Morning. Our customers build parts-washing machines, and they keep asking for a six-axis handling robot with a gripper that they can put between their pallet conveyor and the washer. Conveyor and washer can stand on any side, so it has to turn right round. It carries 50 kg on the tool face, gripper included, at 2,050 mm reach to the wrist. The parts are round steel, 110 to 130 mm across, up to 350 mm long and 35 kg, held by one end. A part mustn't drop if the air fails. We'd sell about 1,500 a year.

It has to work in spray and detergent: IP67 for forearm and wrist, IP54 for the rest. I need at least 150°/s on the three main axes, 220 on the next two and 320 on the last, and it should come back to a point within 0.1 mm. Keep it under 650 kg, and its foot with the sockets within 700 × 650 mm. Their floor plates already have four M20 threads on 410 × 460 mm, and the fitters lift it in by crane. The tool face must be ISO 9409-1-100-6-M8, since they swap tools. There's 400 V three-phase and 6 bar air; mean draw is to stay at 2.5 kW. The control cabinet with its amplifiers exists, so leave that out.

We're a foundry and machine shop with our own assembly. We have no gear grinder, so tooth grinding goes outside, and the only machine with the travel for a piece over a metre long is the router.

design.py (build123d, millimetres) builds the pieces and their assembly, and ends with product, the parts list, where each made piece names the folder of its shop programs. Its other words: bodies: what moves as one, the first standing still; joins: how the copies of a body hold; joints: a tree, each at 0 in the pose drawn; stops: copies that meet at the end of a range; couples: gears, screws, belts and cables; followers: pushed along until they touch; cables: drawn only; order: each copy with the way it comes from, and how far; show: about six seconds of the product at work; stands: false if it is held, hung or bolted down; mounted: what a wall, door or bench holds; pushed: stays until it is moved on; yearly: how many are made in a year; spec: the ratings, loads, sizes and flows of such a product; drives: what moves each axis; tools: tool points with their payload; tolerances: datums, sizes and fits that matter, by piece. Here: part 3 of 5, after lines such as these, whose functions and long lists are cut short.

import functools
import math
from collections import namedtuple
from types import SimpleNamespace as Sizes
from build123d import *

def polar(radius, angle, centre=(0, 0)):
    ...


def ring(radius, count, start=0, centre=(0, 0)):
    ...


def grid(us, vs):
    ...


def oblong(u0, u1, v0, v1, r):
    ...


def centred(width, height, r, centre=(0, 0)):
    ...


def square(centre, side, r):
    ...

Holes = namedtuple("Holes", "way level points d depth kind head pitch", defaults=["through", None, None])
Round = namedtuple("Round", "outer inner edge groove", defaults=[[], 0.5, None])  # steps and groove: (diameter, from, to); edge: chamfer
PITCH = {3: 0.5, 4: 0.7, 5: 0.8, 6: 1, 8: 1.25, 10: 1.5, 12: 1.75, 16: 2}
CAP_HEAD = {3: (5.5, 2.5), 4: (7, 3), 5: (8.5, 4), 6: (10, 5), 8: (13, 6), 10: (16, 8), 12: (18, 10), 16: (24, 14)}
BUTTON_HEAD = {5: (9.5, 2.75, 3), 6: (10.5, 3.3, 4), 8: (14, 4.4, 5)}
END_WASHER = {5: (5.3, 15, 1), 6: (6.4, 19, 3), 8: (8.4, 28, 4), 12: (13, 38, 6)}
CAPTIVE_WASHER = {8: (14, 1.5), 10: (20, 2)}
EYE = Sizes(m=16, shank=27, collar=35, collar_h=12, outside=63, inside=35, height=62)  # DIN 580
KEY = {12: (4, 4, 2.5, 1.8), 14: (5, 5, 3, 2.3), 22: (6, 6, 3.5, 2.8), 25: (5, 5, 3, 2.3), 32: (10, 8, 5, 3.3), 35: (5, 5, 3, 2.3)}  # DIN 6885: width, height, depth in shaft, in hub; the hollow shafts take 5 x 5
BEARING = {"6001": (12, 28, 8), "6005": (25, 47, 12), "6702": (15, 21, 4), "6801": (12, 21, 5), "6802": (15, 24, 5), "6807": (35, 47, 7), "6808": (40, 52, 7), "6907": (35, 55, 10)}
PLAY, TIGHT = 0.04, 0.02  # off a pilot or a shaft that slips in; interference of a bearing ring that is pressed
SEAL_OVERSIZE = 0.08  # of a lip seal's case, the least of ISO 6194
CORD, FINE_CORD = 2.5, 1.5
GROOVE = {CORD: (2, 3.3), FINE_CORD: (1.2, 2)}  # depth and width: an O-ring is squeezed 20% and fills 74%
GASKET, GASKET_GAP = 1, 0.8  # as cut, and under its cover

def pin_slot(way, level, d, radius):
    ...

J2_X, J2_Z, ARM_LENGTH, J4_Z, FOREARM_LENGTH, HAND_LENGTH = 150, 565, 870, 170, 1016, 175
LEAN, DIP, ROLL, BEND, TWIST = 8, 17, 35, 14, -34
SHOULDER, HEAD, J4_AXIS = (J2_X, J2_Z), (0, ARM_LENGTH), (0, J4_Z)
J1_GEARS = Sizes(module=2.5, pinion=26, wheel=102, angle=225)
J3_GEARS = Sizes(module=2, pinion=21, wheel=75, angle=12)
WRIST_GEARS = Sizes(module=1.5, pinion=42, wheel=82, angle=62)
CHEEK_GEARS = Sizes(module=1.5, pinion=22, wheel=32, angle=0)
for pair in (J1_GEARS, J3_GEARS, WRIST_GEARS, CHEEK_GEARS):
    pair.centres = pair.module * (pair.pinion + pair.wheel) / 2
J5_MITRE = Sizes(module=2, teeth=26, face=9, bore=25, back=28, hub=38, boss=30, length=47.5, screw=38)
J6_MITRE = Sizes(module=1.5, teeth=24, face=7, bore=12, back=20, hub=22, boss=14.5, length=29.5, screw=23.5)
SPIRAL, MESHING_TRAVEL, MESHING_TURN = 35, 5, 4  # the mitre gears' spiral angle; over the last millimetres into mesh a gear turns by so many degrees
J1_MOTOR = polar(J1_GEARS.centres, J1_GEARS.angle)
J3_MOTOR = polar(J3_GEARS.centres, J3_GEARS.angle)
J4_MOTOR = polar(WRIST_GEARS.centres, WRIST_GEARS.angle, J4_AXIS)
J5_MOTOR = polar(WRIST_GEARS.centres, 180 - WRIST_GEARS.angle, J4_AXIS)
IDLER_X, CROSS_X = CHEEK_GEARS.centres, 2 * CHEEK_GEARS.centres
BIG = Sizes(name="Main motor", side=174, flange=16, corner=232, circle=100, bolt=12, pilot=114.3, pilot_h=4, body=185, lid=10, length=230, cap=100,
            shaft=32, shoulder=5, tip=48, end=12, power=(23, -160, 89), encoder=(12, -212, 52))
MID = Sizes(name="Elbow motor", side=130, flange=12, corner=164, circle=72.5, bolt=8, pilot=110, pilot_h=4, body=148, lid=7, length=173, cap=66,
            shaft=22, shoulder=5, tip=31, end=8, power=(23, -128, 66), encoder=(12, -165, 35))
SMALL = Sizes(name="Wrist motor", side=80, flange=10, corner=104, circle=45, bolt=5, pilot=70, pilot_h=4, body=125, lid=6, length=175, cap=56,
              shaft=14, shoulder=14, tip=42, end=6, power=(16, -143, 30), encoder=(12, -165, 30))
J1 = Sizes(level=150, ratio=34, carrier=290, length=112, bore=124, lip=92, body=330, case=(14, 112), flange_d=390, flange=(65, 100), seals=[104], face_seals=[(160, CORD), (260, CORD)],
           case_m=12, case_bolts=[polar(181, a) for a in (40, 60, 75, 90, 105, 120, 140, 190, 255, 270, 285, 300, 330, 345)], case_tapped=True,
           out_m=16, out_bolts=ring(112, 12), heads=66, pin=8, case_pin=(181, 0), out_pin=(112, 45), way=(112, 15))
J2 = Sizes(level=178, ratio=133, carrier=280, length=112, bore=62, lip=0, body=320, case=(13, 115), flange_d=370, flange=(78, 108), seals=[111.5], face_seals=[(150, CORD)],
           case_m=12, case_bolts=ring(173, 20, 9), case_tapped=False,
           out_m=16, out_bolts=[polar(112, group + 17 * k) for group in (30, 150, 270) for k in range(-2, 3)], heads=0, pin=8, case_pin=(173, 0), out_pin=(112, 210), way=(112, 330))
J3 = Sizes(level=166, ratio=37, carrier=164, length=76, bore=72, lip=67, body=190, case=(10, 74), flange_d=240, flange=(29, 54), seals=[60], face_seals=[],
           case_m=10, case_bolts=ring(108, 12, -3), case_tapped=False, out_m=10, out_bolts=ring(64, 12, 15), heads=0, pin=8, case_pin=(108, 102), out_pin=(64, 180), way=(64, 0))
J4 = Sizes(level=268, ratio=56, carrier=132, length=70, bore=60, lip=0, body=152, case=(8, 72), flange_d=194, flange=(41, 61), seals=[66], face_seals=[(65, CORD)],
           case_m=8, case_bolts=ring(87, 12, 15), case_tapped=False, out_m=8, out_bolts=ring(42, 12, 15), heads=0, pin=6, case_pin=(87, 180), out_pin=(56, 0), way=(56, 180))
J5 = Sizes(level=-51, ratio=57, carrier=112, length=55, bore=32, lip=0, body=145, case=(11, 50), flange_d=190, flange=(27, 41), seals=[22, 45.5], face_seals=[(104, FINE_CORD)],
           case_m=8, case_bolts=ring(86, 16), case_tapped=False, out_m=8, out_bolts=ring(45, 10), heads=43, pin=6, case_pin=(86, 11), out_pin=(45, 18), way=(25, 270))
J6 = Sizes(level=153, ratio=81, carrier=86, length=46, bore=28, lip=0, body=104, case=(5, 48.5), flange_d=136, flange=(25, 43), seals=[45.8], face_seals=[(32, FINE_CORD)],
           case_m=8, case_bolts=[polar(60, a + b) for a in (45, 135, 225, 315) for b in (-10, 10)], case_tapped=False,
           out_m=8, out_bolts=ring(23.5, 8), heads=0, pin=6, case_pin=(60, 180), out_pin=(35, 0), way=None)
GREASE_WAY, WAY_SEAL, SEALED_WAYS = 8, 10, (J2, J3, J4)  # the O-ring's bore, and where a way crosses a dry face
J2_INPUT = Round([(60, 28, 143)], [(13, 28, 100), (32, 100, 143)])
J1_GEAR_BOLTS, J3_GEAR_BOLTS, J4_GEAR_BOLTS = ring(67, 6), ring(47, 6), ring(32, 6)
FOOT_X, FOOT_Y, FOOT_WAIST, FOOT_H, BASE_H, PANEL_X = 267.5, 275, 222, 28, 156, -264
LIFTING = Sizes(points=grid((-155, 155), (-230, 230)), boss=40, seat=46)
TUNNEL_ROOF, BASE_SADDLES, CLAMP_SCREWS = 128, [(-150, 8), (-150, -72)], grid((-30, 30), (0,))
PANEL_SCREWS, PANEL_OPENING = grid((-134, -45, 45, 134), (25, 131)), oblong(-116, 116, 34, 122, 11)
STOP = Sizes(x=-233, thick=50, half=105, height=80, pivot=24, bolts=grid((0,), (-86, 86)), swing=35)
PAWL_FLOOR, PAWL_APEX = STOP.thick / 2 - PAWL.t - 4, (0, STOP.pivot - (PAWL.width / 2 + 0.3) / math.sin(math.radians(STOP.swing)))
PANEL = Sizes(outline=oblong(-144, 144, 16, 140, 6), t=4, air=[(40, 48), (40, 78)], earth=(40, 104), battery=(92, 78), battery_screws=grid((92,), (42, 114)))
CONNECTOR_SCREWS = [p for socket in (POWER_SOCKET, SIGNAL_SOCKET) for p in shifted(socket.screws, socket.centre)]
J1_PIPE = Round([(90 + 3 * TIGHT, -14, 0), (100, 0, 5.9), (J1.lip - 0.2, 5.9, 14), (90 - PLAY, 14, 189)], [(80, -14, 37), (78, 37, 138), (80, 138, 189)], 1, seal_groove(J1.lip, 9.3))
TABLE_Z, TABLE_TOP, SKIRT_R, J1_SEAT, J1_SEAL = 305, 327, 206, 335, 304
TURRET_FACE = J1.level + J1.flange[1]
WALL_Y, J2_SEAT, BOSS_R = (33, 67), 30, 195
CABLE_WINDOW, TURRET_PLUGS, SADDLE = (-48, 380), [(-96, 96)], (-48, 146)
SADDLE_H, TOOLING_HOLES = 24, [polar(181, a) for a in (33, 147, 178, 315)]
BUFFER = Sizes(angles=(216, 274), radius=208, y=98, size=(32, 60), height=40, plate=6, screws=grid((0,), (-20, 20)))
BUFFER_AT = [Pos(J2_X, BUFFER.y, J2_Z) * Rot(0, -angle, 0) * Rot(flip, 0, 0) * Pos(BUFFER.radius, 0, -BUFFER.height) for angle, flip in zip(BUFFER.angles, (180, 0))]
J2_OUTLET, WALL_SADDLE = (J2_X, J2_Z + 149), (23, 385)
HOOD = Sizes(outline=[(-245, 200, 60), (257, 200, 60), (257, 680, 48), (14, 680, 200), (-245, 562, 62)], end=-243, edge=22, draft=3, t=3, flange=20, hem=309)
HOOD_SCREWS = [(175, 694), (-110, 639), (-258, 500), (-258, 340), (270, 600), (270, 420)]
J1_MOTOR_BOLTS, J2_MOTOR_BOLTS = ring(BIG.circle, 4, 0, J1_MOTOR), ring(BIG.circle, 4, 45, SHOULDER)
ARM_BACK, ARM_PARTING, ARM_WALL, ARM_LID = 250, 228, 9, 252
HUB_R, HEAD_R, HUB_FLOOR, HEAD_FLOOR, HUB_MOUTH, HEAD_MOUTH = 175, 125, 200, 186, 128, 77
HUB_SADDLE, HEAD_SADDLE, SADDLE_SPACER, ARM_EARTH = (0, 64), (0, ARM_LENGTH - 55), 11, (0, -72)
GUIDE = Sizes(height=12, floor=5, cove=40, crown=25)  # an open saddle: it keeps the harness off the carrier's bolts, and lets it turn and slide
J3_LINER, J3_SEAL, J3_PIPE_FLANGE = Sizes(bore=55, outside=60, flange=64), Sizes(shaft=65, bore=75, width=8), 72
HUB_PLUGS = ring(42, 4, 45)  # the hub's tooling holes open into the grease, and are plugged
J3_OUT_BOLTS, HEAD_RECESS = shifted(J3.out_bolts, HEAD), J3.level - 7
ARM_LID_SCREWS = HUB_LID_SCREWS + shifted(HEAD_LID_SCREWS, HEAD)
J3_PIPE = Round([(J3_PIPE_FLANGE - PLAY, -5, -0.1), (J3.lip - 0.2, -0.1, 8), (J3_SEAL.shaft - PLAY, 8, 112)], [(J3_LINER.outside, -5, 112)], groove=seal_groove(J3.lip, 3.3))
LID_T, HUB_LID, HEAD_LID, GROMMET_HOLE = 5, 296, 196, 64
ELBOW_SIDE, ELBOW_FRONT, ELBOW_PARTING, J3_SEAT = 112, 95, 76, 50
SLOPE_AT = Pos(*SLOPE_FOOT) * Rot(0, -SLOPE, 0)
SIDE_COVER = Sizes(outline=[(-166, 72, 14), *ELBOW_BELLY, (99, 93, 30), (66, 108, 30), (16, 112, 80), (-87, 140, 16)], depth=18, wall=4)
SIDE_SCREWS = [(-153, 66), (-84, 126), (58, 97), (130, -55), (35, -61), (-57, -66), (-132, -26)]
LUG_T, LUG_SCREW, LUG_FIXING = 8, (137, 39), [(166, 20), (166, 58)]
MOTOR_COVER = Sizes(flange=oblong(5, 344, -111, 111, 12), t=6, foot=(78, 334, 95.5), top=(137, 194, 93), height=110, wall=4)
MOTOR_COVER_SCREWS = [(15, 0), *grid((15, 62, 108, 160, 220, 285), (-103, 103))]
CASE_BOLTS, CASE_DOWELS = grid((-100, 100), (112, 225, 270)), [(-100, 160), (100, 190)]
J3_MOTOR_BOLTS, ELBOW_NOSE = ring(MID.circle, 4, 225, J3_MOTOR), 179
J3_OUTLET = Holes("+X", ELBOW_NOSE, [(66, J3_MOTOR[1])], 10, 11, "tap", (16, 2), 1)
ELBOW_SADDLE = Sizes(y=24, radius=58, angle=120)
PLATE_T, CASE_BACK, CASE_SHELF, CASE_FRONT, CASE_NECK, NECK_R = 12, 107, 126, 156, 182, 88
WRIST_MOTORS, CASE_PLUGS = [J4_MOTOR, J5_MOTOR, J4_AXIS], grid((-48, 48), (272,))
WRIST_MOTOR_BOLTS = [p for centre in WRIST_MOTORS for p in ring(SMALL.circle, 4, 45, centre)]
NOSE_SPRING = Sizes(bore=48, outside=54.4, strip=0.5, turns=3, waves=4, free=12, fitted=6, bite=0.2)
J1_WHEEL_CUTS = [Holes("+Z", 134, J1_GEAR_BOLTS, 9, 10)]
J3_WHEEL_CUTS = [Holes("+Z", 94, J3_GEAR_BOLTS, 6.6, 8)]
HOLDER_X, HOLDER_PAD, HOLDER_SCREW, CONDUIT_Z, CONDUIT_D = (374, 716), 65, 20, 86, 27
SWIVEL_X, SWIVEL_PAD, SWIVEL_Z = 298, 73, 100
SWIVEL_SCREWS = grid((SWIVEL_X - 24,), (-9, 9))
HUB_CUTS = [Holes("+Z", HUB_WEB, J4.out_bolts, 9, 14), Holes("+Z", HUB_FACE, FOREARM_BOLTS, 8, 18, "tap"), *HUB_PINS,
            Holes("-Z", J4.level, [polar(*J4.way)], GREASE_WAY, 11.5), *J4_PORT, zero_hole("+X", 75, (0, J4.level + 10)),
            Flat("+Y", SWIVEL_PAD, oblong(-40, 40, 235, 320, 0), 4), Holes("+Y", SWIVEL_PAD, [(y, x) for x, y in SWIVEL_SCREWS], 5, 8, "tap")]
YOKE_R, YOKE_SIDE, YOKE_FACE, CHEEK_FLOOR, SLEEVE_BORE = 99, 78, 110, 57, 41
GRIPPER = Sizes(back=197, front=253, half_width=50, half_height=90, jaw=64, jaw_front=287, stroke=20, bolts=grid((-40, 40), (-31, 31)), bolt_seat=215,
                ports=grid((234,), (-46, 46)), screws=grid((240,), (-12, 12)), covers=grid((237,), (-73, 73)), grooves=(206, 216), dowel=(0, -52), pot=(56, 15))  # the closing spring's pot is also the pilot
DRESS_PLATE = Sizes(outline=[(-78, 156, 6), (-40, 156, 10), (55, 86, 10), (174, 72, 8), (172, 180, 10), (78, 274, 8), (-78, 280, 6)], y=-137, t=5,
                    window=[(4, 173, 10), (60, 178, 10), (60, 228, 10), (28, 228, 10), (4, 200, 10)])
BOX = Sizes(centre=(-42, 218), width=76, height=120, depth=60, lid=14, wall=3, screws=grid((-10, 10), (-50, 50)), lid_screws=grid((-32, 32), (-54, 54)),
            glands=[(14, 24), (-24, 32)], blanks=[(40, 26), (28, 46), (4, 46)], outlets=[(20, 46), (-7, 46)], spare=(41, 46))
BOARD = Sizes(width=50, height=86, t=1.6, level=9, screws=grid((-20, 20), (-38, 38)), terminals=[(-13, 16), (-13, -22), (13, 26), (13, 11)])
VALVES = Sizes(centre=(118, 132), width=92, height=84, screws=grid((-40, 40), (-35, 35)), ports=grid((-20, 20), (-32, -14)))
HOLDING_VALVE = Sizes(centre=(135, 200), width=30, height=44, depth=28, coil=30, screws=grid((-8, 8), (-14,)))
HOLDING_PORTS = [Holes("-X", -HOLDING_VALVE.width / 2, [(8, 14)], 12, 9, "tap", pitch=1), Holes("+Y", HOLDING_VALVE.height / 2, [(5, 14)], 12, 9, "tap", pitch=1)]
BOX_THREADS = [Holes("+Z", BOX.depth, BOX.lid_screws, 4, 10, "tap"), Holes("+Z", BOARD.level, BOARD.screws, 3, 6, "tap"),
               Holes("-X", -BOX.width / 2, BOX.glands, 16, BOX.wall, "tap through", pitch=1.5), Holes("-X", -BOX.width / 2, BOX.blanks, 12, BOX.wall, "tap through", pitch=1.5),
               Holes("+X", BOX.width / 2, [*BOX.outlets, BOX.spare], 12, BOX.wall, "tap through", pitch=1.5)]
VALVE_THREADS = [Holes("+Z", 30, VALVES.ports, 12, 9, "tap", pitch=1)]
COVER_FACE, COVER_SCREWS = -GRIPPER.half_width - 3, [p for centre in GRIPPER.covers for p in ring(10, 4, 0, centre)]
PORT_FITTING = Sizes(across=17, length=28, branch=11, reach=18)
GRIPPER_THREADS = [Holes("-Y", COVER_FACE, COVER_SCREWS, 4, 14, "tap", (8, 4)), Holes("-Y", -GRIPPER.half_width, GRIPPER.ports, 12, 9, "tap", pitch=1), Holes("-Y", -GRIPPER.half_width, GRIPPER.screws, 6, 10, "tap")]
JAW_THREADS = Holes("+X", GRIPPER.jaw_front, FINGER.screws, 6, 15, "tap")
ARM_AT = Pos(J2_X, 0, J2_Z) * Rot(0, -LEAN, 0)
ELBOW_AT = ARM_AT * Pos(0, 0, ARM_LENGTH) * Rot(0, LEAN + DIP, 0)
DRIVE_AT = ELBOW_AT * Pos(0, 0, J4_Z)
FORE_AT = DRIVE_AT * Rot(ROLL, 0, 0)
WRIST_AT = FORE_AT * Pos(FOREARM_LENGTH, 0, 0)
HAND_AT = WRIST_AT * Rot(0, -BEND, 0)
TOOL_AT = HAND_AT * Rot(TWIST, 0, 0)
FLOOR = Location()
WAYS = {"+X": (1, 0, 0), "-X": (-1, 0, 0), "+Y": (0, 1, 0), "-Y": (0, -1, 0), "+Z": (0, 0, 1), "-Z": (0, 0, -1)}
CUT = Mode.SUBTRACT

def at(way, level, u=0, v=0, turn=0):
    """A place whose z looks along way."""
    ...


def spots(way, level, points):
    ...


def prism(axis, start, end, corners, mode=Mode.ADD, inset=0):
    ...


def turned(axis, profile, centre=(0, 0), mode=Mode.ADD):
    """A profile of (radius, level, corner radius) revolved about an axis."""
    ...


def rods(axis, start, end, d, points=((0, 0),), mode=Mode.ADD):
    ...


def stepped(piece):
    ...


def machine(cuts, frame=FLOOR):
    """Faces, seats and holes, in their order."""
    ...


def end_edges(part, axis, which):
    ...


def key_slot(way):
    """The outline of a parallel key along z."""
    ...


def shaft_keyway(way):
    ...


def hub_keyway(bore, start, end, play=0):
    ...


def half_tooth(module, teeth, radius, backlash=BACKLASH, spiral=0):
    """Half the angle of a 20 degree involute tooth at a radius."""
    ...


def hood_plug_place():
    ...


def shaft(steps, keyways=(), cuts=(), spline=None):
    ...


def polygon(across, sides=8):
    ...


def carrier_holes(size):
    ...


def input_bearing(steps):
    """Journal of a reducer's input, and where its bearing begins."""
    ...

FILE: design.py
def make_reducer_carrier(size, input_shaft):
    journal, race = input_bearing(input_shaft)
    with BuildPart() as carrier:
        stepped(Round([(size.carrier - PLAY, 0, size.length)], [(size.lip or size.bore, 0, size.length)]))
        rods("Z", *size.flange, size.carrier + 6)
        rods("Z", 6, size.length, min(journal + 0.1, size.bore), mode=CUT)
        if journal > size.bore:  # the input runs in a recess behind the hollow
            rods("Z", input_shaft.outer[0][1] - 2, size.length, journal + 0.1, mode=CUT)
        if size is not J2:
            rods("Z", race - 0.05, race + 8.05, journal + 5.06, mode=CUT)
        for bore, cord in size.face_seals:
            depth, width = GROOVE[cord]
            turned("Z", oblong((bore + cord - width) / 2, (bore + cord + width) / 2, 0, depth, 0), mode=CUT)
        machine([carrier_holes(size)])
        machine([pin_slot("-Z", 0, size.pin, size.out_pin[0])], Rot(0, 0, size.out_pin[1]))
        if size.way:
            rods("Z", 0, size.length, GREASE_WAY, [polar(*size.way)], CUT)
        if size in SEALED_WAYS:
            rods("Z", 0, GROOVE[FINE_CORD][0], WAY_SEAL + 2 * FINE_CORD + 0.2, [polar(*size.way)], CUT)
    return carrier.part


def make_reducer_input(steps, cuts=(), key=None, keyway=None):
    with BuildPart() as piece:
        stepped(steps)
        if steps is not J2_INPUT:  # which has no bearing: the motor's shaft carries it in and out
            journal, race = input_bearing(steps)
            turned("Z", oblong(journal / 2 - 1, journal / 2 + 2.5, race, race + 8, 0))
        machine(cuts)
        if key:
            shaft_keyway(key)
        if keyway:
            hub_keyway(*keyway)
    return piece.part


def mitre_screw(size):
    return Holes("-X", -size.hub / 2, [(0, size.screw)], 4, (size.hub - size.bore) / 2 + 1, "tap through")


def spiral_gap(size, z):
    """A left-hand tooth gap, cut across the axis at z. It follows a logarithmic spiral on the pitch cone."""
    r, m, slant = size.module * size.teeth / 2, size.module, math.sqrt(2)

    def on_flank(height, sense):
        radius = z * (r + height / slant) / (r - height / slant)
        half = 180 / size.teeth - slant * half_tooth(m, size.teeth * slant, r * slant + height, 0.08, SPIRAL)
        twist = slant * math.tan(math.radians(SPIRAL)) * math.log(math.hypot(radius, z) / (r * slant - size.face / 2))
        return Vector(*polar(radius, sense * half - math.degrees(twist)), z)

    left, right = ([on_flank(h * m, sense) for h in (-1.04, -0.5, 0, 0.5, 1)] for sense in (1, -1))
    return Face(Wire([Edge.make_spline(left), Edge.make_line(left[-1], right[-1]), Edge.make_spline(right[::-1]), Edge.make_line(right[0], left[0])]))


def make_mitre_gear(size):
    """Left-hand spiral teeth; the apex of the pitch cone is the origin."""
    r, m, slant = size.module * size.teeth / 2, size.module, math.sqrt(2)
    toe = 1 - size.face / (r * slant)
    heel = lambda height: (r + height / slant, r - height / slant)
    root, tip = heel(-1.2 * m), heel(0.85 * m)
    with BuildPart() as mitre:
        turned("Z", [(size.bore / 2, toe * root[1] + 0.3), (toe * root[0] - 0.3, toe * root[1] + 0.3), (toe * tip[0], toe * tip[1]), tip, (2 * r - size.back, size.back), (size.hub / 2, size.back),
                     (size.hub / 2, size.length - 1), (size.boss / 2, size.length - 1), (size.boss / 2, size.length), (size.bore / 2, size.length)])
        space = loft([spiral_gap(size, r * (0.6 + 0.1 * k)) for k in range(7)], mode=Mode.PRIVATE)
        with PolarLocations(0, size.teeth, 180 / size.teeth):
            add(space, mode=CUT)
        hub_keyway(size.bore, 0, size.length)
        machine([mitre_screw(size)])
    return mitre.part


def make_mating_mitre_gear(size):
    """Its right-hand mate."""
    with BuildPart() as mitre:
        add(make_mitre_gear(size))
        mirror(about=Plane.XZ, mode=Mode.REPLACE)
    return mitre.part


def make_heavy_connector(size):
    w, h = size.cutout
    with BuildPart() as connector:
        prism("Z", 0, 4, centred(*size.flange, 4))
        prism("Z", 4, 28, centred(w + 8, h + 7, 4))
        prism("Z", -22, 0, centred(w, h, 3), inset=0.5)
        prism("Z", 16, 28, centred(w, h, 2), CUT)
        for d, pins in size.pins:
            rods("Z", 16, 24, d, pins)
        rods("Z", 0, 4, 4.5, size.screws, CUT)
    return connector.part


def make_stop_buffer():
    with BuildPart() as buffer:
        prism("Z", 0, BUFFER.height, centred(*BUFFER.size, 3))
        machine([Holes("+Z", BUFFER.height, BUFFER.screws, 6.6, BUFFER.height, head=(11, BUFFER.height - BUFFER.plate))])
    return buffer.part


def make_battery_box():
    with BuildPart() as box:
        prism("Z", 0, 4, oblong(-10, 10, -42, 42, 4))
        prism("Z", 0, 58, square((0, 0), 58, 8))
        prism("Z", 58, 64, square((0, 0), 61, 9))
        turned("Z", oblong(2, 4.7, -7, 0, 0))  # bush for the lead
        rods("Z", 0, 4, 4.5, [(0, v - PANEL.battery[1]) for _, v in PANEL.battery_screws], CUT)
    return box.part


def holder(foot, bore, outside, length, height, screws, hole, axis="X"):
    with BuildPart() as clamp:
        prism("Z", 0, 4, foot)
        prism(axis, -length / 2, length / 2, [(-0.3 * outside, 4), (0.3 * outside, 4), (0.4 * outside, height), (-0.4 * outside, height)])
        rods(axis, -length / 2, length / 2, outside, [(0, height)])
        rods(axis, -length / 2, length / 2, bore, [(0, height)], CUT)
        rods("Z", 0, 4, hole, screws, CUT)
    return clamp.part


def make_harness_clamp(bore):
    return holder(oblong(-38, 38, -11, 11, 8), bore, bore + 8, 20, SADDLE_H, CLAMP_SCREWS, 6.6, "Y")


def make_harness_guide():
    with BuildPart() as saddle:
        prism("Z", 0, GUIDE.height, oblong(-38, 38, -11, 11, 8))
        turned("Y", [(0, -12), (GUIDE.cove + 2, -12), (GUIDE.cove, 0, GUIDE.crown), (GUIDE.cove + 2, 12), (0, 12)], (0, GUIDE.floor + GUIDE.cove), CUT)
        machine([Holes("+Z", GUIDE.height, CLAMP_SCREWS, 6.6, GUIDE.height, head=(11, GUIDE.height - 4))])
    return saddle.part


def make_harness_bush(profile, holes):
    """Split rubber, with a hole for each line: diameter and place."""
    with BuildPart() as bush:
        turned("Z", profile)
        for d, spot in holes:
            rods("Z", -50, 50, d, [spot], CUT)
    return bush.part


def make_conduit_holder():
    return holder(oblong(-27, 27, -12, 12, 8), CONDUIT_D + 1, 37, 18, CONDUIT_Z - HOLDER_PAD, grid((-HOLDER_SCREW, HOLDER_SCREW), (0,)), 5.5)


def make_conduit_socket():
    return holder(oblong(-31, -1, -15, 15, 4), CONDUIT_D + 1, 44, 36, SWIVEL_Z - SWIVEL_PAD, [(x - SWIVEL_X, y) for x, y in SWIVEL_SCREWS], 5.5)


def make_junction_box():
    shape = oblong(-BOX.width / 2, BOX.width / 2, -BOX.height / 2, BOX.height / 2, 5)
    with BuildPart() as box:
        prism("Z", 0, BOX.depth, shape)
        prism("Z", BOX.wall, BOX.depth, shape, CUT, BOX.wall)
        rods("Z", BOX.wall, BOX.depth, 10, BOX.lid_screws)
        rods("Z", BOX.wall, BOARD.level, 7, BOARD.screws)
        rods("Z", 0, BOX.wall, 4.5, BOX.screws, CUT)
        machine(BOX_THREADS)
    return box.part


def make_box_lid():
    shape = oblong(-BOX.width / 2, BOX.width / 2, -BOX.height / 2, BOX.height / 2, 5)
    with BuildPart() as lid:
        prism("Z", 0, BOX.lid, shape)
        chamfer(end_edges(lid, Axis.Z, -1), 1)
        prism("Z", 0, BOX.lid - BOX.wall, shape, CUT, 11)
        machine([Holes("+Z", BOX.lid, BOX.lid_screws, 4.5, BOX.lid, head=(8, 5))])
    return lid.part


def make_valve_block():
    with BuildPart() as block:
        prism("Z", 0, 6, oblong(-VALVES.width / 2, VALVES.width / 2, -VALVES.height / 2, VALVES.height / 2, 4))
        prism("Z", 6, 30, oblong(-33, 33, -VALVES.height / 2, VALVES.height / 2, 2))
        for x in (-24, -8, 8, 24):
            prism("Z", 30, 52, oblong(x - 7.5, x + 7.5, -2, 44, 2))
            if x < 0:  # the two in use have their plugs
                prism("Z", 24, 46, oblong(x - 6, x + 6, 40, 62, 2))
        rods("Z", 0, 6, 5.5, VALVES.screws, CUT)
        machine(VALVE_THREADS)
    return block.part


def make_holding_valve():
    with BuildPart() as valve:
        prism("Z", 0, HOLDING_VALVE.depth, centred(HOLDING_VALVE.width, HOLDING_VALVE.height, 2))
        machine([Holes("+Z", HOLDING_VALVE.depth, HOLDING_VALVE.screws, 4.5, HOLDING_VALVE.depth, head=(8, 4)), *HOLDING_PORTS])
    return valve.part


def make_holding_coil():
    with BuildPart() as coil:
        prism("Z", 2, HOLDING_VALVE.depth - 2, oblong(0, HOLDING_VALVE.coil, -16, 20, 2))
    return coil.part


def make_lamp_plug():
    with BuildPart() as plug:
        prism("Z", 3, HOLDING_VALVE.depth - 3, oblong(0, 24, -10, 22, 3))
        rods("Y", -24, -10, 13, [(14, HOLDING_VALVE.depth / 2)])
    return plug.part


def jaw_foot(start, end, play):
    prism("Z", start, end, [(GRIPPER.front + x, s * y) for s in (1, -1) for x, y in [(1, 12), (-10, 12), (-10, 18), (-17, 18)][::s]], Mode.ADD if play else CUT, play)


def make_gripper_body():
    with BuildPart() as body:
        prism("X", GRIPPER.back, GRIPPER.front, oblong(-GRIPPER.half_width, GRIPPER.half_width, -GRIPPER.half_height, GRIPPER.half_height, 4))
        for sense in (1, -1):
            jaw_foot(*sorted((sense * (GRIPPER.jaw - 18 - GRIPPER.stroke), sense * (GRIPPER.jaw + 18))), 0)
            rods("Z", sense * 56, sense * GRIPPER.half_height, 5, grid(GRIPPER.grooves, (-GRIPPER.half_width, GRIPPER.half_width)), CUT)  # sensor grooves
            for x in (212, 242):  # blocks over the jaws' end stops
                prism("Z", *sorted((sense * GRIPPER.half_height, sense * (GRIPPER.half_height + 9))), centred(18, 30, 2, (x, -28)))
        rods("Y", COVER_FACE, -GRIPPER.half_width + 4, 30, GRIPPER.covers)
        rods("X", GRIPPER.back - GRIPPER.pot[1], GRIPPER.back, GRIPPER.pot[0] - PLAY)
        chamfer(end_edges(body, Axis.X, 0), 1)
        machine([pin_slot("-X", GRIPPER.back, 8, -GRIPPER.dowel[1])], Rot(-90, 0, 0))
        machine([Holes("+X", GRIPPER.front, GRIPPER.bolts, 9, GRIPPER.front - GRIPPER.back, head=(14, GRIPPER.front - GRIPPER.bolt_seat)), *GRIPPER_THREADS])
    return body.part


def make_gripper_jaw():
    with BuildPart() as jaw:
        prism("X", GRIPPER.front + 0.1, GRIPPER.jaw_front, oblong(-34, 34, -21, 21, 2))
        jaw_foot(-18, 18, PLAY)
        machine([JAW_THREADS])
    return jaw.part


# ================================================================ standard parts
@functools.cache
def make_screw(standard, m, length):
    shank = [(0, -length), (m / 2 - 0.6, -length), (m / 2, 0.6 - length), (m / 2, 0)]
    if standard == "ISO4762":
        (d, key), h = CAP_HEAD[m], m
        head = [(d / 2, 0), (d / 2, 0.9 * h), (0.44 * d, h), (0, h)]
    elif standard == "ISO7380":
        d, h, key = BUTTON_HEAD[m]
        head = [(d / 2, 0), (d / 2, 0.15 * h), (0.42 * d, 0.6 * h), (0.23 * d, h), (0, h)]
    else:
        h, key, head = 0, m / 2, [(0, 0)]
    with BuildPart() as screw:
        turned("Z", shank + head)
        prism("Z", h - (0.55 * h or 2), h, polygon(key, 6), CUT)
    return screw.part


@functools.cache
def make_ring(bore, outside, width):
    with BuildPart() as washer:
        turned("Z", oblong(bore / 2, outside / 2, 0, width, 0))
    return washer.part


def make_cable_lug():
    with BuildPart() as lug:
        add(make_ring(6.4, 12, 1))
        prism("Z", 0, 1, oblong(-3, 3, 4, 11, 0))
        rods("Z", 0, 12, 6.2, [(0, 10)])
    return lug.part


def make_circlip():
    with BuildPart() as clip:
        add(make_ring(11.5, 14.8, 1))
        prism("Z", 0, 1, oblong(-10, 0, -1, 1, 0), CUT)
    return clip.part


def make_key(way, form):
    width, height, depth, _ = KEY[way.shaft]
    outline = key_slot(way) if form == "A" else oblong(-width / 2, width / 2, way.start, way.start + way.length, 0)
    with BuildPart() as key:
        prism("X", way.shaft / 2 - depth, way.shaft / 2 - depth + height, outline, inset=0.01)
    return key.part


def make_washer_screw(m, length):
    d, t = CAPTIVE_WASHER[m]
    with BuildPart() as unit:
        rods("Z", 0, t, d)
        add(Pos(0, 0, t) * make_screw("ISO4762", m, length))
    return unit.part


def make_eye_bolt():
    wire, centre = (EYE.outside - EYE.inside) / 2, EYE.height - EYE.outside / 2
    with BuildPart() as eye:
        with Locations((0, 0, centre)):
            Torus((EYE.inside + wire) / 2, wire / 2, rotation=(90, 0, 0))
        split(bisect_by=Plane.XY.offset(1))
        turned("Z", [(0, -EYE.shank), (EYE.m / 2 - 1, -EYE.shank), (EYE.m / 2, 1 - EYE.shank), (EYE.m / 2, 0), (EYE.collar / 2, 0), (EYE.collar / 2, 5), (EYE.collar / 4, EYE.collar_h), (0, EYE.collar_h)])
    return eye.part


def make_wave_spring():
    """Three turns, crest to crest, drawn a little into the faces that it presses."""
    size, steps = NOSE_SPRING, 12 * NOSE_SPRING.waves
    rise = (size.fitted + 2 * size.bite - size.strip) / size.turns
    with BuildPart() as spring:
        for turn in range(size.turns):
            wave = [(turn + 0.5) * rise - size.bite + (rise / 2 - size.strip / 4) * (-1) ** turn * math.cos(2 * math.pi * size.waves * k / steps) for k in range(steps)]
            rims = [Edge.make_spline([Vector(*p, z) for p, z in zip(ring(d / 2, steps), wave)], periodic=True) for d in (size.bore + 0.2 * (turn % 2), size.outside - 0.2 * (turn % 2))]
            add(Solid.extrude(Face.make_surface_from_curves(*rims), (0, 0, size.strip)))
    return spring.part


def make_cable_tie():
    with BuildPart() as tie:
        prism("Z", -2.4, 2.4, centred(18.6, 10.2, 5))
        prism("Z", -2.4, 2.4, centred(18.6, 10.2, 5), CUT, 1.3)
        prism("Z", -4, 4, oblong(9, 15, -4, 4, 1))
    return tie.part


def make_profiled(profile, hexagon=None, mode=Mode.ADD):
    """A round standard part; hexagon: across flats, from, to."""
    with BuildPart() as part:
        turned("Z", profile)
        if hexagon:
            prism("Z", *hexagon[1:], polygon(hexagon[0], 6), mode)
        if bore := min(p[0] for p in profile):
            rods("Z", -100, 100, 2 * bore, mode=CUT)
    return part.part


def make_lip_seal(shaft_d, bore, width):
    a, b = shaft_d / 2 - 0.25, (bore + SEAL_OVERSIZE) / 2  # the lip presses on its shaft
    t = 2 if b - a > 5 else 1.2
    return make_profiled([(a + t / 2, 0), (b, 0), (b, width), (b - t, width), (b - t, t), (a + 1.25 * t, t), (a + 1.25 * t, width - 1), (a, width - 1), (a, width - 1 - t)])


def make_o_ring(bore, cord):
    with BuildPart() as seal:
        Torus((bore + cord) / 2, cord / 2)
    return seal.part


def make_fitting(thread, bore, d, length, stud=7):
    return make_profiled([(bore / 2, -stud), (thread / 2, -stud), (thread / 2, 0), (d / 2 - 0.5, 0), (d / 2 - 0.5, length - 5), (d / 2 - 2, length), (bore / 2, length)], (d, 0, 5))


def make_branch_fitting():
    size = PORT_FITTING
    with BuildPart() as tee:
        add(make_fitting(12, 6.2, size.across, size.length))
        rods("X", -size.reach, -5, 9, [(0, size.branch)])
        rods("X", -size.reach, 0, 4.2, [(0, size.branch)], CUT)
    return tee.part


# ================================================================ places
def meshing(pair, wheel_turn, toward):
    """The turn of a pinion that lies toward that angle from its wheel."""
    return toward + 180 - (wheel_turn + 180 / pair.wheel - toward) * pair.wheel / pair.pinion


J1_AT, J1_MOTOR_AT = at("+Z", J1.level), at("-Z", J1_SEAT, *J1_MOTOR, 180 - J1_GEARS.angle)
J1_PIPE_AT = at("+Z", J1.level - 6)
J1_INPUT_AT = J1_AT * Rot(0, 0, J1_GEARS.angle + 180 / J1_GEARS.wheel)
J2_AT, J2_OUT_AT, J2_MOTOR_AT = at("-Y", J2.level, *SHOULDER), ARM_AT * at("-Y", J2.level), at("+Y", J2_SEAT, *SHOULDER, 90)
J2_INPUT_AT = J2_AT * Rot(0, 0, -90)
J3_AT, J3_OUT_AT = ELBOW_AT * at("-Y", J3.level), ARM_AT * at("-Y", J3.level, *HEAD)
J3_INPUT_AT = J3_AT * Rot(0, 0, J3_GEARS.angle + 180 / J3_GEARS.wheel)
J3_MOTOR_AT, J3_ROTOR_AT = (ELBOW_AT * at("+Y", J3_SEAT, *J3_MOTOR, turn) for turn in (180, 180 - J3_GEARS.angle))
J4_AT, J4_OUT_AT, HUB_AT = DRIVE_AT * at("-X", J4.level), FORE_AT * at("-X", J4.level), FORE_AT * at("+X", 0)
J4_MOTOR_AT, J5_MOTOR_AT, J6_MOTOR_AT = (ELBOW_AT * at("+X", ELBOW_FRONT, *centre, -90) for centre in WRIST_MOTORS)
J4_ROTOR_AT = ELBOW_AT * at("+X", ELBOW_FRONT, *J4_MOTOR, meshing(WRIST_GEARS, ROLL, WRIST_GEARS.angle))
J5_ROTOR_AT = ELBOW_AT * at("+X", ELBOW_FRONT, *J5_MOTOR, meshing(WRIST_GEARS, ROLL, 180 - WRIST_GEARS.angle))
J6_ROTOR_AT = FORE_AT * at("+X", ELBOW_FRONT)
STUB_AT, STUB_MITRE_AT = WRIST_AT * at("+X", 0), WRIST_AT * at("-X", 0)
J5_AT, J5_OUT_AT = HAND_AT * at("-Y", J5.level), WRIST_AT * at("-Y", J5.level)
J5_INPUT_AT, J5_MITRE_AT = (WRIST_AT * at("-Y", level, turn=180 / J5_MITRE.teeth) for level in (J5.level, 0))
CROSS_TURN = BEND + 180 / J6_MITRE.teeth
CROSS_AT = [HAND_AT * at("+Y", 0, x, 0, CROSS_TURN) for x in (0, CROSS_X)]
SLEEVE_AT = [HAND_AT * at("+Y", 0, x) for x in (0, CROSS_X)]
IDLER_AT = HAND_AT * at("+Y", 0, IDLER_X, 0, (180 - CROSS_TURN * CHEEK_GEARS.pinion) / CHEEK_GEARS.wheel)
J6_AT, J6_OUT_AT, FLANGE_AT = HAND_AT * at("-X", J6.level), TOOL_AT * at("-X", J6.level), TOOL_AT * at("+X", 0)
J6_INPUT_AT, J6_MITRE_AT = J6_AT * Rot(0, 0, BEND), HAND_AT * at("+X", CROSS_X, turn=-BEND)
CAP_AT = J5_AT * Pos(0, 0, J5.flange[1])
SIDE_AT, TOP_AT, PANEL_AT = ELBOW_AT * at("-Y", -ELBOW_SIDE), ELBOW_AT * SLOPE_AT, at("+X", PANEL_X - GASKET_GAP - PANEL.t)
CHEEK_AT = HAND_AT * at("+Y", YOKE_SIDE)
HUB_LID_AT, HEAD_LID_AT = (ARM_AT * at("+Y", ARM_LID + GASKET_GAP, *centre) for centre in ((0, 0), HEAD))
STOP_AT = at("+Z", BASE_H, STOP.x)
PIVOT_AT = STOP_AT * at("+X", PAWL_FLOOR, 0, STOP.pivot)
PAWL_AT = PIVOT_AT * Pos(0, 0, 0.1) * Rot(0, 0, -STOP.swing)
BASE_CLAMP_AT = [at("-Z", TUNNEL_ROOF, *saddle, -90) for saddle in BASE_SADDLES]

CLAMP_AT = [at("+Z", TABLE_TOP - 1, *SADDLE), ARM_AT * at("+Y", HUB_FLOOR, *HUB_SADDLE),
            ELBOW_AT * at("-Y", ELBOW_SADDLE.y, *polar(ELBOW_SADDLE.radius, ELBOW_SADDLE.angle), ELBOW_SADDLE.angle - 90), BASE_CLAMP_AT[0]]
GUIDE_AT = ARM_AT * at("+Y", HEAD_FLOOR + SADDLE_SPACER, *HEAD_SADDLE)
WALL_CLAMP_AT = at("-Y", WALL_Y[0], *WALL_SADDLE)
SIDE_COVER_AT, MOTOR_COVER_AT, CHEEK_COVER_AT = (face * Pos(0, 0, GASKET_GAP) for face in (SIDE_AT, TOP_AT, CHEEK_AT))
DRESS_AT = ELBOW_AT * at("-Y", DRESS_PLATE.y)
BOX_AT, VALVES_AT, HOLDING_AT = (DRESS_AT * Pos(*unit.centre, DRESS_PLATE.t) for unit in (BOX, VALVES, HOLDING_VALVE))
COIL_AT, LAMP_AT = (HOLDING_AT * Pos(HOLDING_VALVE.width / 2 + x, 0, 0) for x in (0, HOLDING_VALVE.coil))
JAW_AT = [TOOL_AT * Rot(turn, 0, 0) * Pos(0, 0, GRIPPER.jaw) for turn in (0, 180)]
FINGER_AT = [place * Pos(GRIPPER.jaw_front, 0, 0) for place in JAW_AT]
BRACKET_AT = TOOL_AT * at("-Y", -GRIPPER.half_width)
MOTORS = {"J1": (BIG, J1_MOTOR_AT, "turret"), "J2": (BIG, J2_MOTOR_AT, "turret"), "J3": (MID, J3_MOTOR_AT, "elbow"),
          "J4": (SMALL, J4_MOTOR_AT, "elbow"), "J5": (SMALL, J5_MOTOR_AT, "elbow"), "J6": (SMALL, J6_MOTOR_AT, "elbow")}


# ================================================================ ways of the harness
def where(frame, *xyz):
    return [round(v, 3) for v in (frame * Pos(*xyz)).position]


def heading(frame, way):
    along = Vector(WAYS[way] if isinstance(way, str) else way).normalized()
    return [round(v, 6) for v in (frame * Pos(along)).position - frame.position]


def via(body, frame, xyz, way):
    return [body, where(frame, *xyz), heading(frame, way)]


def in_elbow(*points):
    return [via("elbow", ELBOW_AT, xyz, way) for xyz, way in points]


def clamped(body, place, way="+Y"):
    return [via(body, place, Vector(0, 0, SADDLE_H) + Vector(WAYS[way]) * end, way) for end in (-8, 8)]


def sections(route):
    """A plane across a bundle at each point of its way, carried along without twist."""
    planes, across, before = [], Vector(0, 1, 0), Vector(route[0][2])
    for _, place, way in route:
        along = Vector(way)
        across -= (before + along) * (across.dot(along) / (1 + before.dot(along)))
        planes.append(Plane(place, x_dir=across, z_dir=along))
        before = along
    return planes


def lane(route, spot):
    """The way of one line in a bundle."""
    return [[body, where(plane.location, *spot, 0), way] for (body, _, way), plane in zip(route, sections(route))]


def laid_round(lines, radius, start):
    """Each line's place on a circle, with even gaps."""
    gap, spots, arc = (2 * math.pi * radius - sum(LINES[name] for name in lines)) / len(lines), {}, 0
    for name in lines:
        spots[name] = polar(radius, start + math.degrees((arc + LINES[name] / 2) / radius))
        arc += LINES[name] + gap
    return spots


# Diameters. A power cable has three phases, earth and a brake pair: 2.5 mm2 for J1 and J2, 1.5 for J3, 0.75 for the wrist
LINES = {"J1 power": 13, "J2 power": 13, "J3 power": 11, "J4 power": 9, "J5 power": 9, "J6 power": 9, **{f"{joint} encoder": 5 for joint in MOTORS}, "hand": 6.5, "supply": 8, "exhaust": 8, "earth": 4}
TRUNK_D, BRANCH_D, TRUNK_XY, BRANCH_XY, PIPE_MOUTH = 37, 28, (-14, -8), (19, 9), 128
TRUNK_LANES = {"J3 power": (0, 0), **laid_round(["J4 power", "J4 encoder", "supply", "J5 encoder", "J5 power", "J6 encoder", "exhaust", "earth", "J6 power", "J3 encoder", "hand"], 14, 174)}
BRANCH_LANES = {"J1 power": (-7.2, 0), "J2 power": (7.2, 0), "J1 encoder": (0, -9), "J2 encoder": (0, 9)}
# Round a slack loop in the base, up the J1 pipe, through the turret wall, round to the J2 axis, up the arm in a wave and through the J3 pipe. Pipes and guide grip nothing.
# The lines are torsion cable for 360 degrees a metre, each bundle in a braided sleeve that isn't drawn, and are clamped with each axis at mid-range.
# From the clamp in the arm's hub to the one in the elbow they lie untied and nothing holds them, so J3 twists the whole run up the arm. They are drawn without their twist
# Between its clamps J1 has 930 of trunk and 810 of motor cables (220 degrees a metre), with 380 of slack for the 25 that they need; J3 has 1060 (210 degrees a metre), with 30 of slack for 3
TRUNK_LOOP = [((-88, 62, 92), (0.3, 1, -0.15)), ((0, 150, 68), (1, 0, -0.2)), ((92, 78, 42), (-0.1, -1, -0.1)), ((36, 10, 54), (-0.85, -0.3, 0.45))]
BRANCH_LOOP = [((-40, -128, 84), (1, -0.5, -0.2)), ((92, -128, 56), (0.85, 0.5, -0.15)), ((142, -48, 36), (-0.1, 1, -0.05)), ((74, 9, 48), (-0.9, 0, 0.4))]
ARM_WAVE = [(0, 221, 180), (42, 202, 330), (-42, 202, 590), (0, 221, 745)]
TRUNK = [*clamped("base", BASE_CLAMP_AT[0]), *(via("base", FLOOR, *bow) for bow in TRUNK_LOOP), via("base", FLOOR, (*TRUNK_XY, PIPE_MOUTH), "+Z"), via("turret", FLOOR, (*TRUNK_XY, 322), "+Z"),
         via("turret", FLOOR, (CABLE_WINDOW[0] + 2, 50, CABLE_WINDOW[1]), (-0.25, 1, -0.05)), *clamped("turret", CLAMP_AT[0]),
         via("turret", FLOOR, (0, 300, 385), (0.5, 0.75, 0.4)), via("turret", FLOOR, (110, 378, 495), (0.55, 0, 0.83)), via("turret", FLOOR, (J2_X, 310, J2_Z), "-Y"), via("arm", HUB_LID_AT, (0, 0, LID_T + 12), "-Z")]
RISER = [*TRUNK, *clamped("arm", CLAMP_AT[1], "-Y"), *(via("arm", ARM_AT, crest, "+Z") for crest in ARM_WAVE), via("arm", GUIDE_AT, (0, 0, SADDLE_H), "-Y"),
         via("arm", ARM_AT, (0, J3.level, ARM_LENGTH), "-Y"), via("elbow", ELBOW_AT, (0, J3_SEAT, 0), "-Y"), *clamped("elbow", CLAMP_AT[2])]
BRANCH = [*clamped("base", BASE_CLAMP_AT[1]), *(via("base", FLOOR, *bow) for bow in BRANCH_LOOP), via("base", FLOOR, (*BRANCH_XY, PIPE_MOUTH), "+Z"),
          via("turret", FLOOR, (*BRANCH_XY, 322), "+Z"), *clamped("turret", WALL_CLAMP_AT)]  # to the J1 and J2 motors
LOOP = in_elbow(((-22, -178, 294), "-X"), ((-114, -182, 252), (-0.55, 0, -0.83)), ((-130, -188, 172), (0.4, 0, -0.92)), ((-10, -208, 104), (1, -0.3, -0.1)))

# ================================================================ list of standard parts: name -> shape, entry, body, places
STANDARD = {}


def thread(male, d, pitch, start, end):
    return {"male": male, "d": d, "pitch": pitch, "from": list(start), "to": list(end)}


def tapped(*cuts):
    return [thread(False, c.d, c.pitch or PITCH[c.d], p.position, (p * Pos(0, 0, -c.depth)).position)
            for c in cuts if isinstance(c, Holes) and "tap" in c.kind for p in spots(c.way, c.level, c.points)]


def bought(name, material, finish, grams=None, threads=None):
    return {"bought": name, "material": material, "finish": finish, **({"grams": grams} if grams else {}), **({"threads": threads} if threads else {})}


def listed(name, kind, body, frame, way="+Z", level=0, points=((0, 0),)):
    item = STANDARD.setdefault(name, Sizes(shape=kind[0], entry=kind[1], bodies=[], places=[]))
    item.places += [frame * place for place in spots(way, level, points)]
    item.bodies += [body] * len(points)


def screw(m, length, standard="ISO4762"):
    return lambda: make_screw(standard, m, length), {"bought": f"{standard} M{m}x{length}", "finish": "blackened steel"}


def button(m, length):
    return screw(m, length, "ISO7380")


def washer_screw(m, length):
    shank = thread(True, m, PITCH[m], (0, 0, 0), (0, 0, CAPTIVE_WASHER[m][1] - length))
    return lambda: make_washer_screw(m, length), bought(f"socket head screw with captive hardened washer, class 10.9, M{m}x{length}", "alloy steel", "blackened steel", threads=[shank])


def washer(m):
    return lambda: make_ring(*END_WASHER[m]), bought("hardened shaft end washer {} x {} x {}".format(*END_WASHER[m]), "steel", "blackened steel")


def fitting(name, material, finish, d, pitch, bore, across, length, stud=7):
    return lambda: make_fitting(d, bore, across, length, stud), bought(name, material, finish, threads=[thread(True, d, pitch, (0, 0, 0), (0, 0, -stud))])


def lip_seal(*size, rubber="NBR"):
    return lambda: make_lip_seal(*size), bought("rotary shaft seal {} x {} x {}, type A, {}".format(*size, rubber.lower()), f"rubber {rubber}", "black rubber")


def o_ring(bore, cord=CORD):
    return lambda: make_o_ring(bore, cord), bought(f"O-ring {bore:g} x {cord}, NBR", "rubber NBR", "black rubber")


def groove_ring(name, piece, body, frame):
    d, start, end = piece.groove
    listed(name, o_ring(d), body, frame, level=(start + end) / 2)


def dowel(length, d=8):
    return lambda: shaft(Round([(d, 0, length)], [], d / 10)), {"bought": f"ISO2338 {d}x{length}"}


def key(way, form="A"):
    return lambda: make_key(way, form), bought(f"parallel key DIN6885 {form} {KEY[way.shaft][0]} x {KEY[way.shaft][1]} x {way.length}", "steel C45", "bright steel")


def bearing(name, number, outer_body, inner_body, frame, *levels, suffix="2RS"):
    bore, outside, width = BEARING[number]
    middle, entry = bore + 0.32 * (outside - bore), bought(f"deep groove ball bearing {number} {suffix}, {bore} x {outside} x {width}", "bearing steel", "ground steel")
    race = lambda play: [(middle + play, 0, (width - play) / 3), (middle + play + 2, (width - play) / 3, (2 * width + play) / 3), (middle + play, (2 * width + play) / 3, width)]
    for level in levels:
        listed(f"{name} outer ring", (lambda: shaft(Round([(outside, 0, width)], race(0.1), 0.3)), entry), outer_body, frame, level=level)
        listed(f"{name} inner ring", (lambda: shaft(Round(race(0), [(bore, 0, width)], 0.3)), entry), inner_body, frame, level=level)


def flanged_bush(bore, outside, flange):
    profile = [(bore / 2, -50), (outside / 2, -50), (outside / 2, 0), (flange / 2, 0), (flange / 2, 2), (bore / 2, 2, 2.5)]
    return lambda: make_profiled(profile), bought(f"flanged polymer bush {bore} x {outside} x 52", "acetal (POM)", "white plastic")


GREASE_PLUG = (lambda: make_profiled([(0, -6), (5, -6), (5, 0), (7, 0), (7, 3), (0, 3)], (5, -1, 3), CUT),
               bought("screw plug M10x1 with captive NBR seal, hexagon socket 5", "steel", "blackened steel", 7, [thread(True, 10, 1, (0, 0, 0), (0, 0, -6))]))
TAPER_PLUG = (lambda: make_profiled([(0, -8), (4.5, -8), (5, -7.5), (5, 0), (0, 0)], (5, -4, 0), CUT),
              bought("taper screw plug DIN 906 M10x1, hexagon socket 5", "steel", "blackened steel", 4, [thread(True, 10, 1, (0, 0, 0), (0, 0, -8))]))
AIR_FITTING = {tube: fitting(f"push-in pneumatic fitting M12x1 for {tube} mm tube, straight, 10 bar", "brass", "#2a62c8 plastic", 12, 1, tube + 0.2, 15, 20) for tube in (6, 8)}
AIR_UNION = fitting("push-in pneumatic bulkhead union M16x1 for 8 mm tube, 10 bar", "brass", "#2a62c8 plastic", 16, 1, 8.2, 19, 20, 15)
GLAND = fitting("dome-nut strain relief M16 x 1.5, PA6, for a 6.5 mm cable", "PA6", "light grey plastic", 16, 1.5, 7, 20, 25)
SET_SCREW = screw(4, 5, "ISO4026")
EARTH_WASHER = (lambda: make_ring(6.4, 11, 0.7), bought("serrated lock washer DIN 6798 A 6.4", "spring steel", "zinc steel"))
EARTH_LUG = (make_cable_lug, bought("crimp cable lug, 6.4 mm eye, for 6 mm2", "copper", "tin"))

# Every screw but the hood's and the earth screws goes in with thread lock, which also seals the threads that open into a grease room.
# Motor plate and gear case meet metal to metal on anaerobic flange sealant. Lock, sealant and grease are not drawn
listed("Panel screw", screw(6, 12), "base", PANEL_AT, "-Z", 0, PANEL_SCREWS)
listed("Connector screw", screw(4, 8), "base", PANEL_AT, "-Z", -4, CONNECTOR_SCREWS + PANEL.battery_screws)
listed("Earth screw", screw(6, 12), "base", PANEL_AT, "-Z", 0, [PANEL.earth])
listed("Earth lock washer", EARTH_WASHER, "base", PANEL_AT, "+Z", PANEL.t, [PANEL.earth])
listed("Earth lug", EARTH_LUG, "base", PANEL_AT, "+Z", PANEL.t + 0.7, [PANEL.earth])
listed("Earth nut", (lambda: make_profiled(oblong(3, 4, 0, 5.2, 0), (10, 0, 5.2)), {"bought": "ISO4032 M6"}), "base", PANEL_AT, "+Z", PANEL.t + 1.7, [PANEL.earth])
listed("Air inlet", AIR_UNION, "base", PANEL_AT, "-Z", 0, PANEL.air)
EYE_BOLT = (make_eye_bolt, bought("eye bolt DIN580 M16, 700 kg, steel C15E, zinc-plated", "forged steel C15E", "zinc steel", 273, [thread(True, EYE.m, PITCH[EYE.m], (0, 0, 0), (0, 0, -EYE.shank))]))
for x, y in LIFTING.points:
    listed("Lifting eye bolt", EYE_BOLT, "base", at("+Z", LIFTING.seat, x, y, math.copysign(40, x * y)))
listed("Stop block bolt", screw(16, 110), "base", STOP_AT, "+Z", STOP.height, STOP.bolts)
listed("Pawl screw", (lambda: make_profiled([(0, -18), (6, -18), (6, 0), (7.98, 0), (7.98, 20.25), (12, 20.25), (12, 31), (0, 31)], (8, 25, 31), CUT),
                      bought("shoulder screw ISO 7379, shoulder 16 by 20, thread M12", "alloy steel", "blackened steel", threads=[thread(True, 12, PITCH[12], (0, 0, 0), (0, 0, -18))])), "base", PIVOT_AT)
for place in BASE_CLAMP_AT:
    listed("Base clamp screw", screw(6, 12), "base", place, "+Z", 4, CLAMP_SCREWS)
for way, level in (("-Z", J1_PIPE.inner[0][1]), ("+Z", J1_PIPE.inner[-1][2])):
    listed("J1 pipe liner", flanged_bush(75, 80, 88), "base", J1_PIPE_AT, way, level)
listed("J1 carrier bolt", screw(16, 90), "base", J1_AT, "+Z", J1.heads, J1.out_bolts)
listed("J1 gear bolt", screw(8, 20), "J1 input", J1_INPUT_AT, "+Z", J1_WHEEL_CUTS[0].level, J1_GEAR_BOLTS)
listed("J1 case bolt", screw(12, 60), "turret", FLOOR, "+Z", TURRET_FACE + 40, J1.case_bolts)
listed("J1 pipe seal", lip_seal(90, 110, 8), "turret", FLOOR, "-Z", J1_SEAL + 8)
listed("J1 motor bolt", screw(12, 35), "turret", FLOOR, "+Z", J1_SEAT + BIG.flange, J1_MOTOR_BOLTS)
listed("J1 pinion washer", washer(12), "J1 rotor", J1_MOTOR_AT, "+Z", BIG.tip + 1)
listed("J1 pinion screw", screw(12, 30), "J1 rotor", J1_MOTOR_AT, "+Z", BIG.tip + 1 + END_WASHER[12][2])
listed("J1 grease plug", GREASE_PLUG, "turret", FLOOR, "+Z", TABLE_TOP - 1, TURRET_PLUGS)
listed("Window grommet", (lambda: make_profiled([(29, 38), (34.5, 38), (32.1, 43), (32.1, 57), (34.5, 62), (29, 62), (26, 56), (26, 44)]),
                          bought("rubber grommet sleeve 52 x 64 x 24", "rubber EPDM", "black rubber")), "turret", FLOOR, "+Y", 0, [CABLE_WINDOW])
for place in (CLAMP_AT[0], WALL_CLAMP_AT):
    listed("Clamp screw", screw(6, 12), "turret", place, "+Z", 4, CLAMP_SCREWS)
listed("J2 outlet plug", GREASE_PLUG, "turret", FLOOR, "-Y", WALL_Y[0] + 1, [J2_OUTLET])
listed("J2 motor bolt", screw(12, 35), "turret", FLOOR, "-Y", J2_SEAT - BIG.flange, J2_MOTOR_BOLTS)
listed("J2 input screw", screw(12, 90), "J2 rotor", J2_AT, "-Z", J2_INPUT.outer[0][1])
listed("J2 case bolt", screw(12, 60), "turret", J2_AT, "-Z", J2.flange[0], J2.case_bolts)
# A buffer takes the drive's peak, 34 kN, and a run-in at a third of full speed; a harder crash crushes it and it is renewed.
for place in BUFFER_AT:
    listed("J2 stop buffer", (make_stop_buffer, bought("block buffer 60 x 32 x 40, urethane 95 A on a steel foot", "polyurethane", "black rubber", 160)), "turret", place)
    listed("Buffer bolt", screw(6, 16), "turret", place, "+Z", BUFFER.plate, BUFFER.screws)
listed("Hood sleeve", (lambda: make_profiled([(3.1, 0), (4.2, 0), (4.2, HOOD.t), (7, HOOD.t), (7, HOOD.t + 1), (3.1, HOOD.t + 1)]),
                       bought("flanged compression limiter sleeve 6.2 x 8.4 x 3", "steel", "zinc steel")), "turret", FLOOR, "-Y", WALL_Y[0], HOOD_SCREWS)  # the hood grows 0.5 each way in the heat and has 0.8
listed("Hood screw", button(6, 12), "turret", FLOOR, "-Y", WALL_Y[0] - HOOD.t - 1, HOOD_SCREWS)
listed("Hood vent", (lambda: make_profiled([(0, -7), (4.5, -7), (5.5, -HOOD.t - 1), (4.9, -HOOD.t - 0.2), (4.9, 0), (7.5, 0), (7, 2), (0, 3)]), bought("snap-in vent plug for a 10 mm hole", "PA6", "black plastic")), "turret", hood_plug_place())
listed("J2 carrier bolt", screw(16, 45), "arm", ARM_AT, "+Y", HUB_FLOOR, J2.out_bolts)
listed("J2 grease plug", TAPER_PLUG, "arm", ARM_AT, "+Y", HUB_FLOOR - 2, HUB_PLUGS)
listed("Arm clamp screw", screw(6, 12), "arm", CLAMP_AT[1], "+Z", 4, CLAMP_SCREWS)
listed("Clamp spacer", (lambda: make_ring(6.4, 12, SADDLE_SPACER), bought("spacer sleeve 6.4 x 12 x 11", "steel", "zinc steel")), "arm", GUIDE_AT, "+Z", -SADDLE_SPACER, CLAMP_SCREWS)
listed("Head clamp screw", screw(6, 25), "arm", GUIDE_AT, "+Z", 4, CLAMP_SCREWS)
listed("Elbow clamp screw", screw(6, 12), "elbow", CLAMP_AT[2], "+Z", 4, CLAMP_SCREWS)
for name, kind, level in (("Earth lock washer", EARTH_WASHER, 0), ("Earth lug", EARTH_LUG, 0.7), ("Earth screw", screw(6, 12), 1.7)):
    listed(name, kind, "arm", ARM_AT, "+Y", HUB_FLOOR + level, [ARM_EARTH])
listed("J3 carrier bolt", screw(10, 40), "arm", ARM_AT, "+Y", HEAD_FLOOR, J3_OUT_BOLTS)
listed("Lid screw", button(6, 16), "arm", ARM_AT, "+Y", ARM_LID + GASKET_GAP + LID_T, ARM_LID_SCREWS)
GROMMET_PROFILE = [(0, -10), (33, -10), (38, 12), (32.2, 12), (32.2, 12 + LID_T), (35, 12 + LID_T), (33, 14 + LID_T), (28, 14 + LID_T), (26, 2), (0, 2)]
listed("Harness grommet", (lambda: make_harness_bush(GROMMET_PROFILE, [(LINES[name], spot) for name, spot in TRUNK_LANES.items()]),
                           bought("split multi-cable grommet for a 64 hole, 12 holes, IP54", "rubber EPDM", "black rubber")), "arm", sections(TRUNK)[-1].location)
for way, level in zip(("-Z", "+Z"), J3_PIPE.inner[0][1:]):
    listed("J3 pipe liner", flanged_bush(J3_LINER.bore, J3_LINER.outside, J3_LINER.flange), "arm", J3_OUT_AT, way, level)
listed("J3 case bolt", screw(10, 45), "elbow", J3_AT, "-Z", J3.flange[0], J3.case_bolts)
listed("J3 gear bolt", screw(6, 16), "J3 input", J3_INPUT_AT, "+Z", J3_WHEEL_CUTS[0].level, J3_GEAR_BOLTS)
listed("J3 pipe seal", lip_seal(J3_SEAL.shaft, J3_SEAL.bore, J3_SEAL.width), "elbow", ELBOW_AT, "+Y", 53)
listed("J3 motor bolt", screw(8, 25), "elbow", ELBOW_AT, "-Y", J3_SEAT - MID.flange, J3_MOTOR_BOLTS)
listed("J3 pinion washer", washer(8), "J3 rotor", J3_ROTOR_AT, "+Z", MID.tip + 1)
listed("J3 pinion screw", button(8, 20), "J3 rotor", J3_ROTOR_AT, "+Z", MID.tip + 1 + END_WASHER[8][2])
listed("J3 grease plug", GREASE_PLUG, "elbow", ELBOW_AT, "+X", ELBOW_NOSE - J3_OUTLET.head[1], J3_OUTLET.points)
listed("Lug screw", button(5, 14), "elbow", SIDE_AT, "+Z", LUG_T, LUG_FIXING)
listed("Side cover screw", button(8, 30), "elbow", SIDE_COVER_AT, "+Z", SIDE_COVER.depth, SIDE_SCREWS)
listed("Short cover screw", button(8, 20), "elbow", SIDE_COVER_AT, "+Z", SIDE_COVER.depth, [LUG_SCREW])
listed("Motor cover screw", button(6, 16), "elbow", MOTOR_COVER_AT, "+Z", MOTOR_COVER.t, MOTOR_COVER_SCREWS)
listed("Wrist motor bolt", screw(5, 16), "elbow", ELBOW_AT, "-X", ELBOW_FRONT - SMALL.flange, WRIST_MOTOR_BOLTS)
listed("Gear case dowel", dowel(32), "elbow", ELBOW_AT, "+X", ELBOW_FRONT - 10, CASE_DOWELS)
listed("Gear case bolt", washer_screw(10, 55), "elbow", ELBOW_AT, "+X", CASE_SHELF - 1, CASE_BOLTS)
listed("Gear case plug", GREASE_PLUG, "elbow", ELBOW_AT, "+X", CASE_FRONT - 1, CASE_PLUGS)
for rotor, place in (("J4 rotor", J4_ROTOR_AT), ("J5 rotor", J5_ROTOR_AT)):
    listed("Wrist pinion washer", washer(6), rotor, place, "+Z", SMALL.tip + 1)
    listed("Wrist pinion screw", screw(6, 16), rotor, place, "+Z", SMALL.tip + 1 + END_WASHER[6][2])
listed("J4 gear bolt", screw(5, 16), "J4 input", J4_OUT_AT, "+Z", 137.5, J4_GEAR_BOLTS)
listed("J4 case bolt", screw(8, 35), "elbow", J4_AT, "-Z", J4.flange[0], J4.case_bolts)
listed("J4 carrier bolt", washer_screw(8, 30), "forearm", HUB_AT, "+Z", HUB_CUTS[0].level, J4.out_bolts)
listed("Drive tube seal", lip_seal(38, 52, 7, rubber="FKM"), "forearm", HUB_AT, "-Z", HUB_CUTS[0].level)
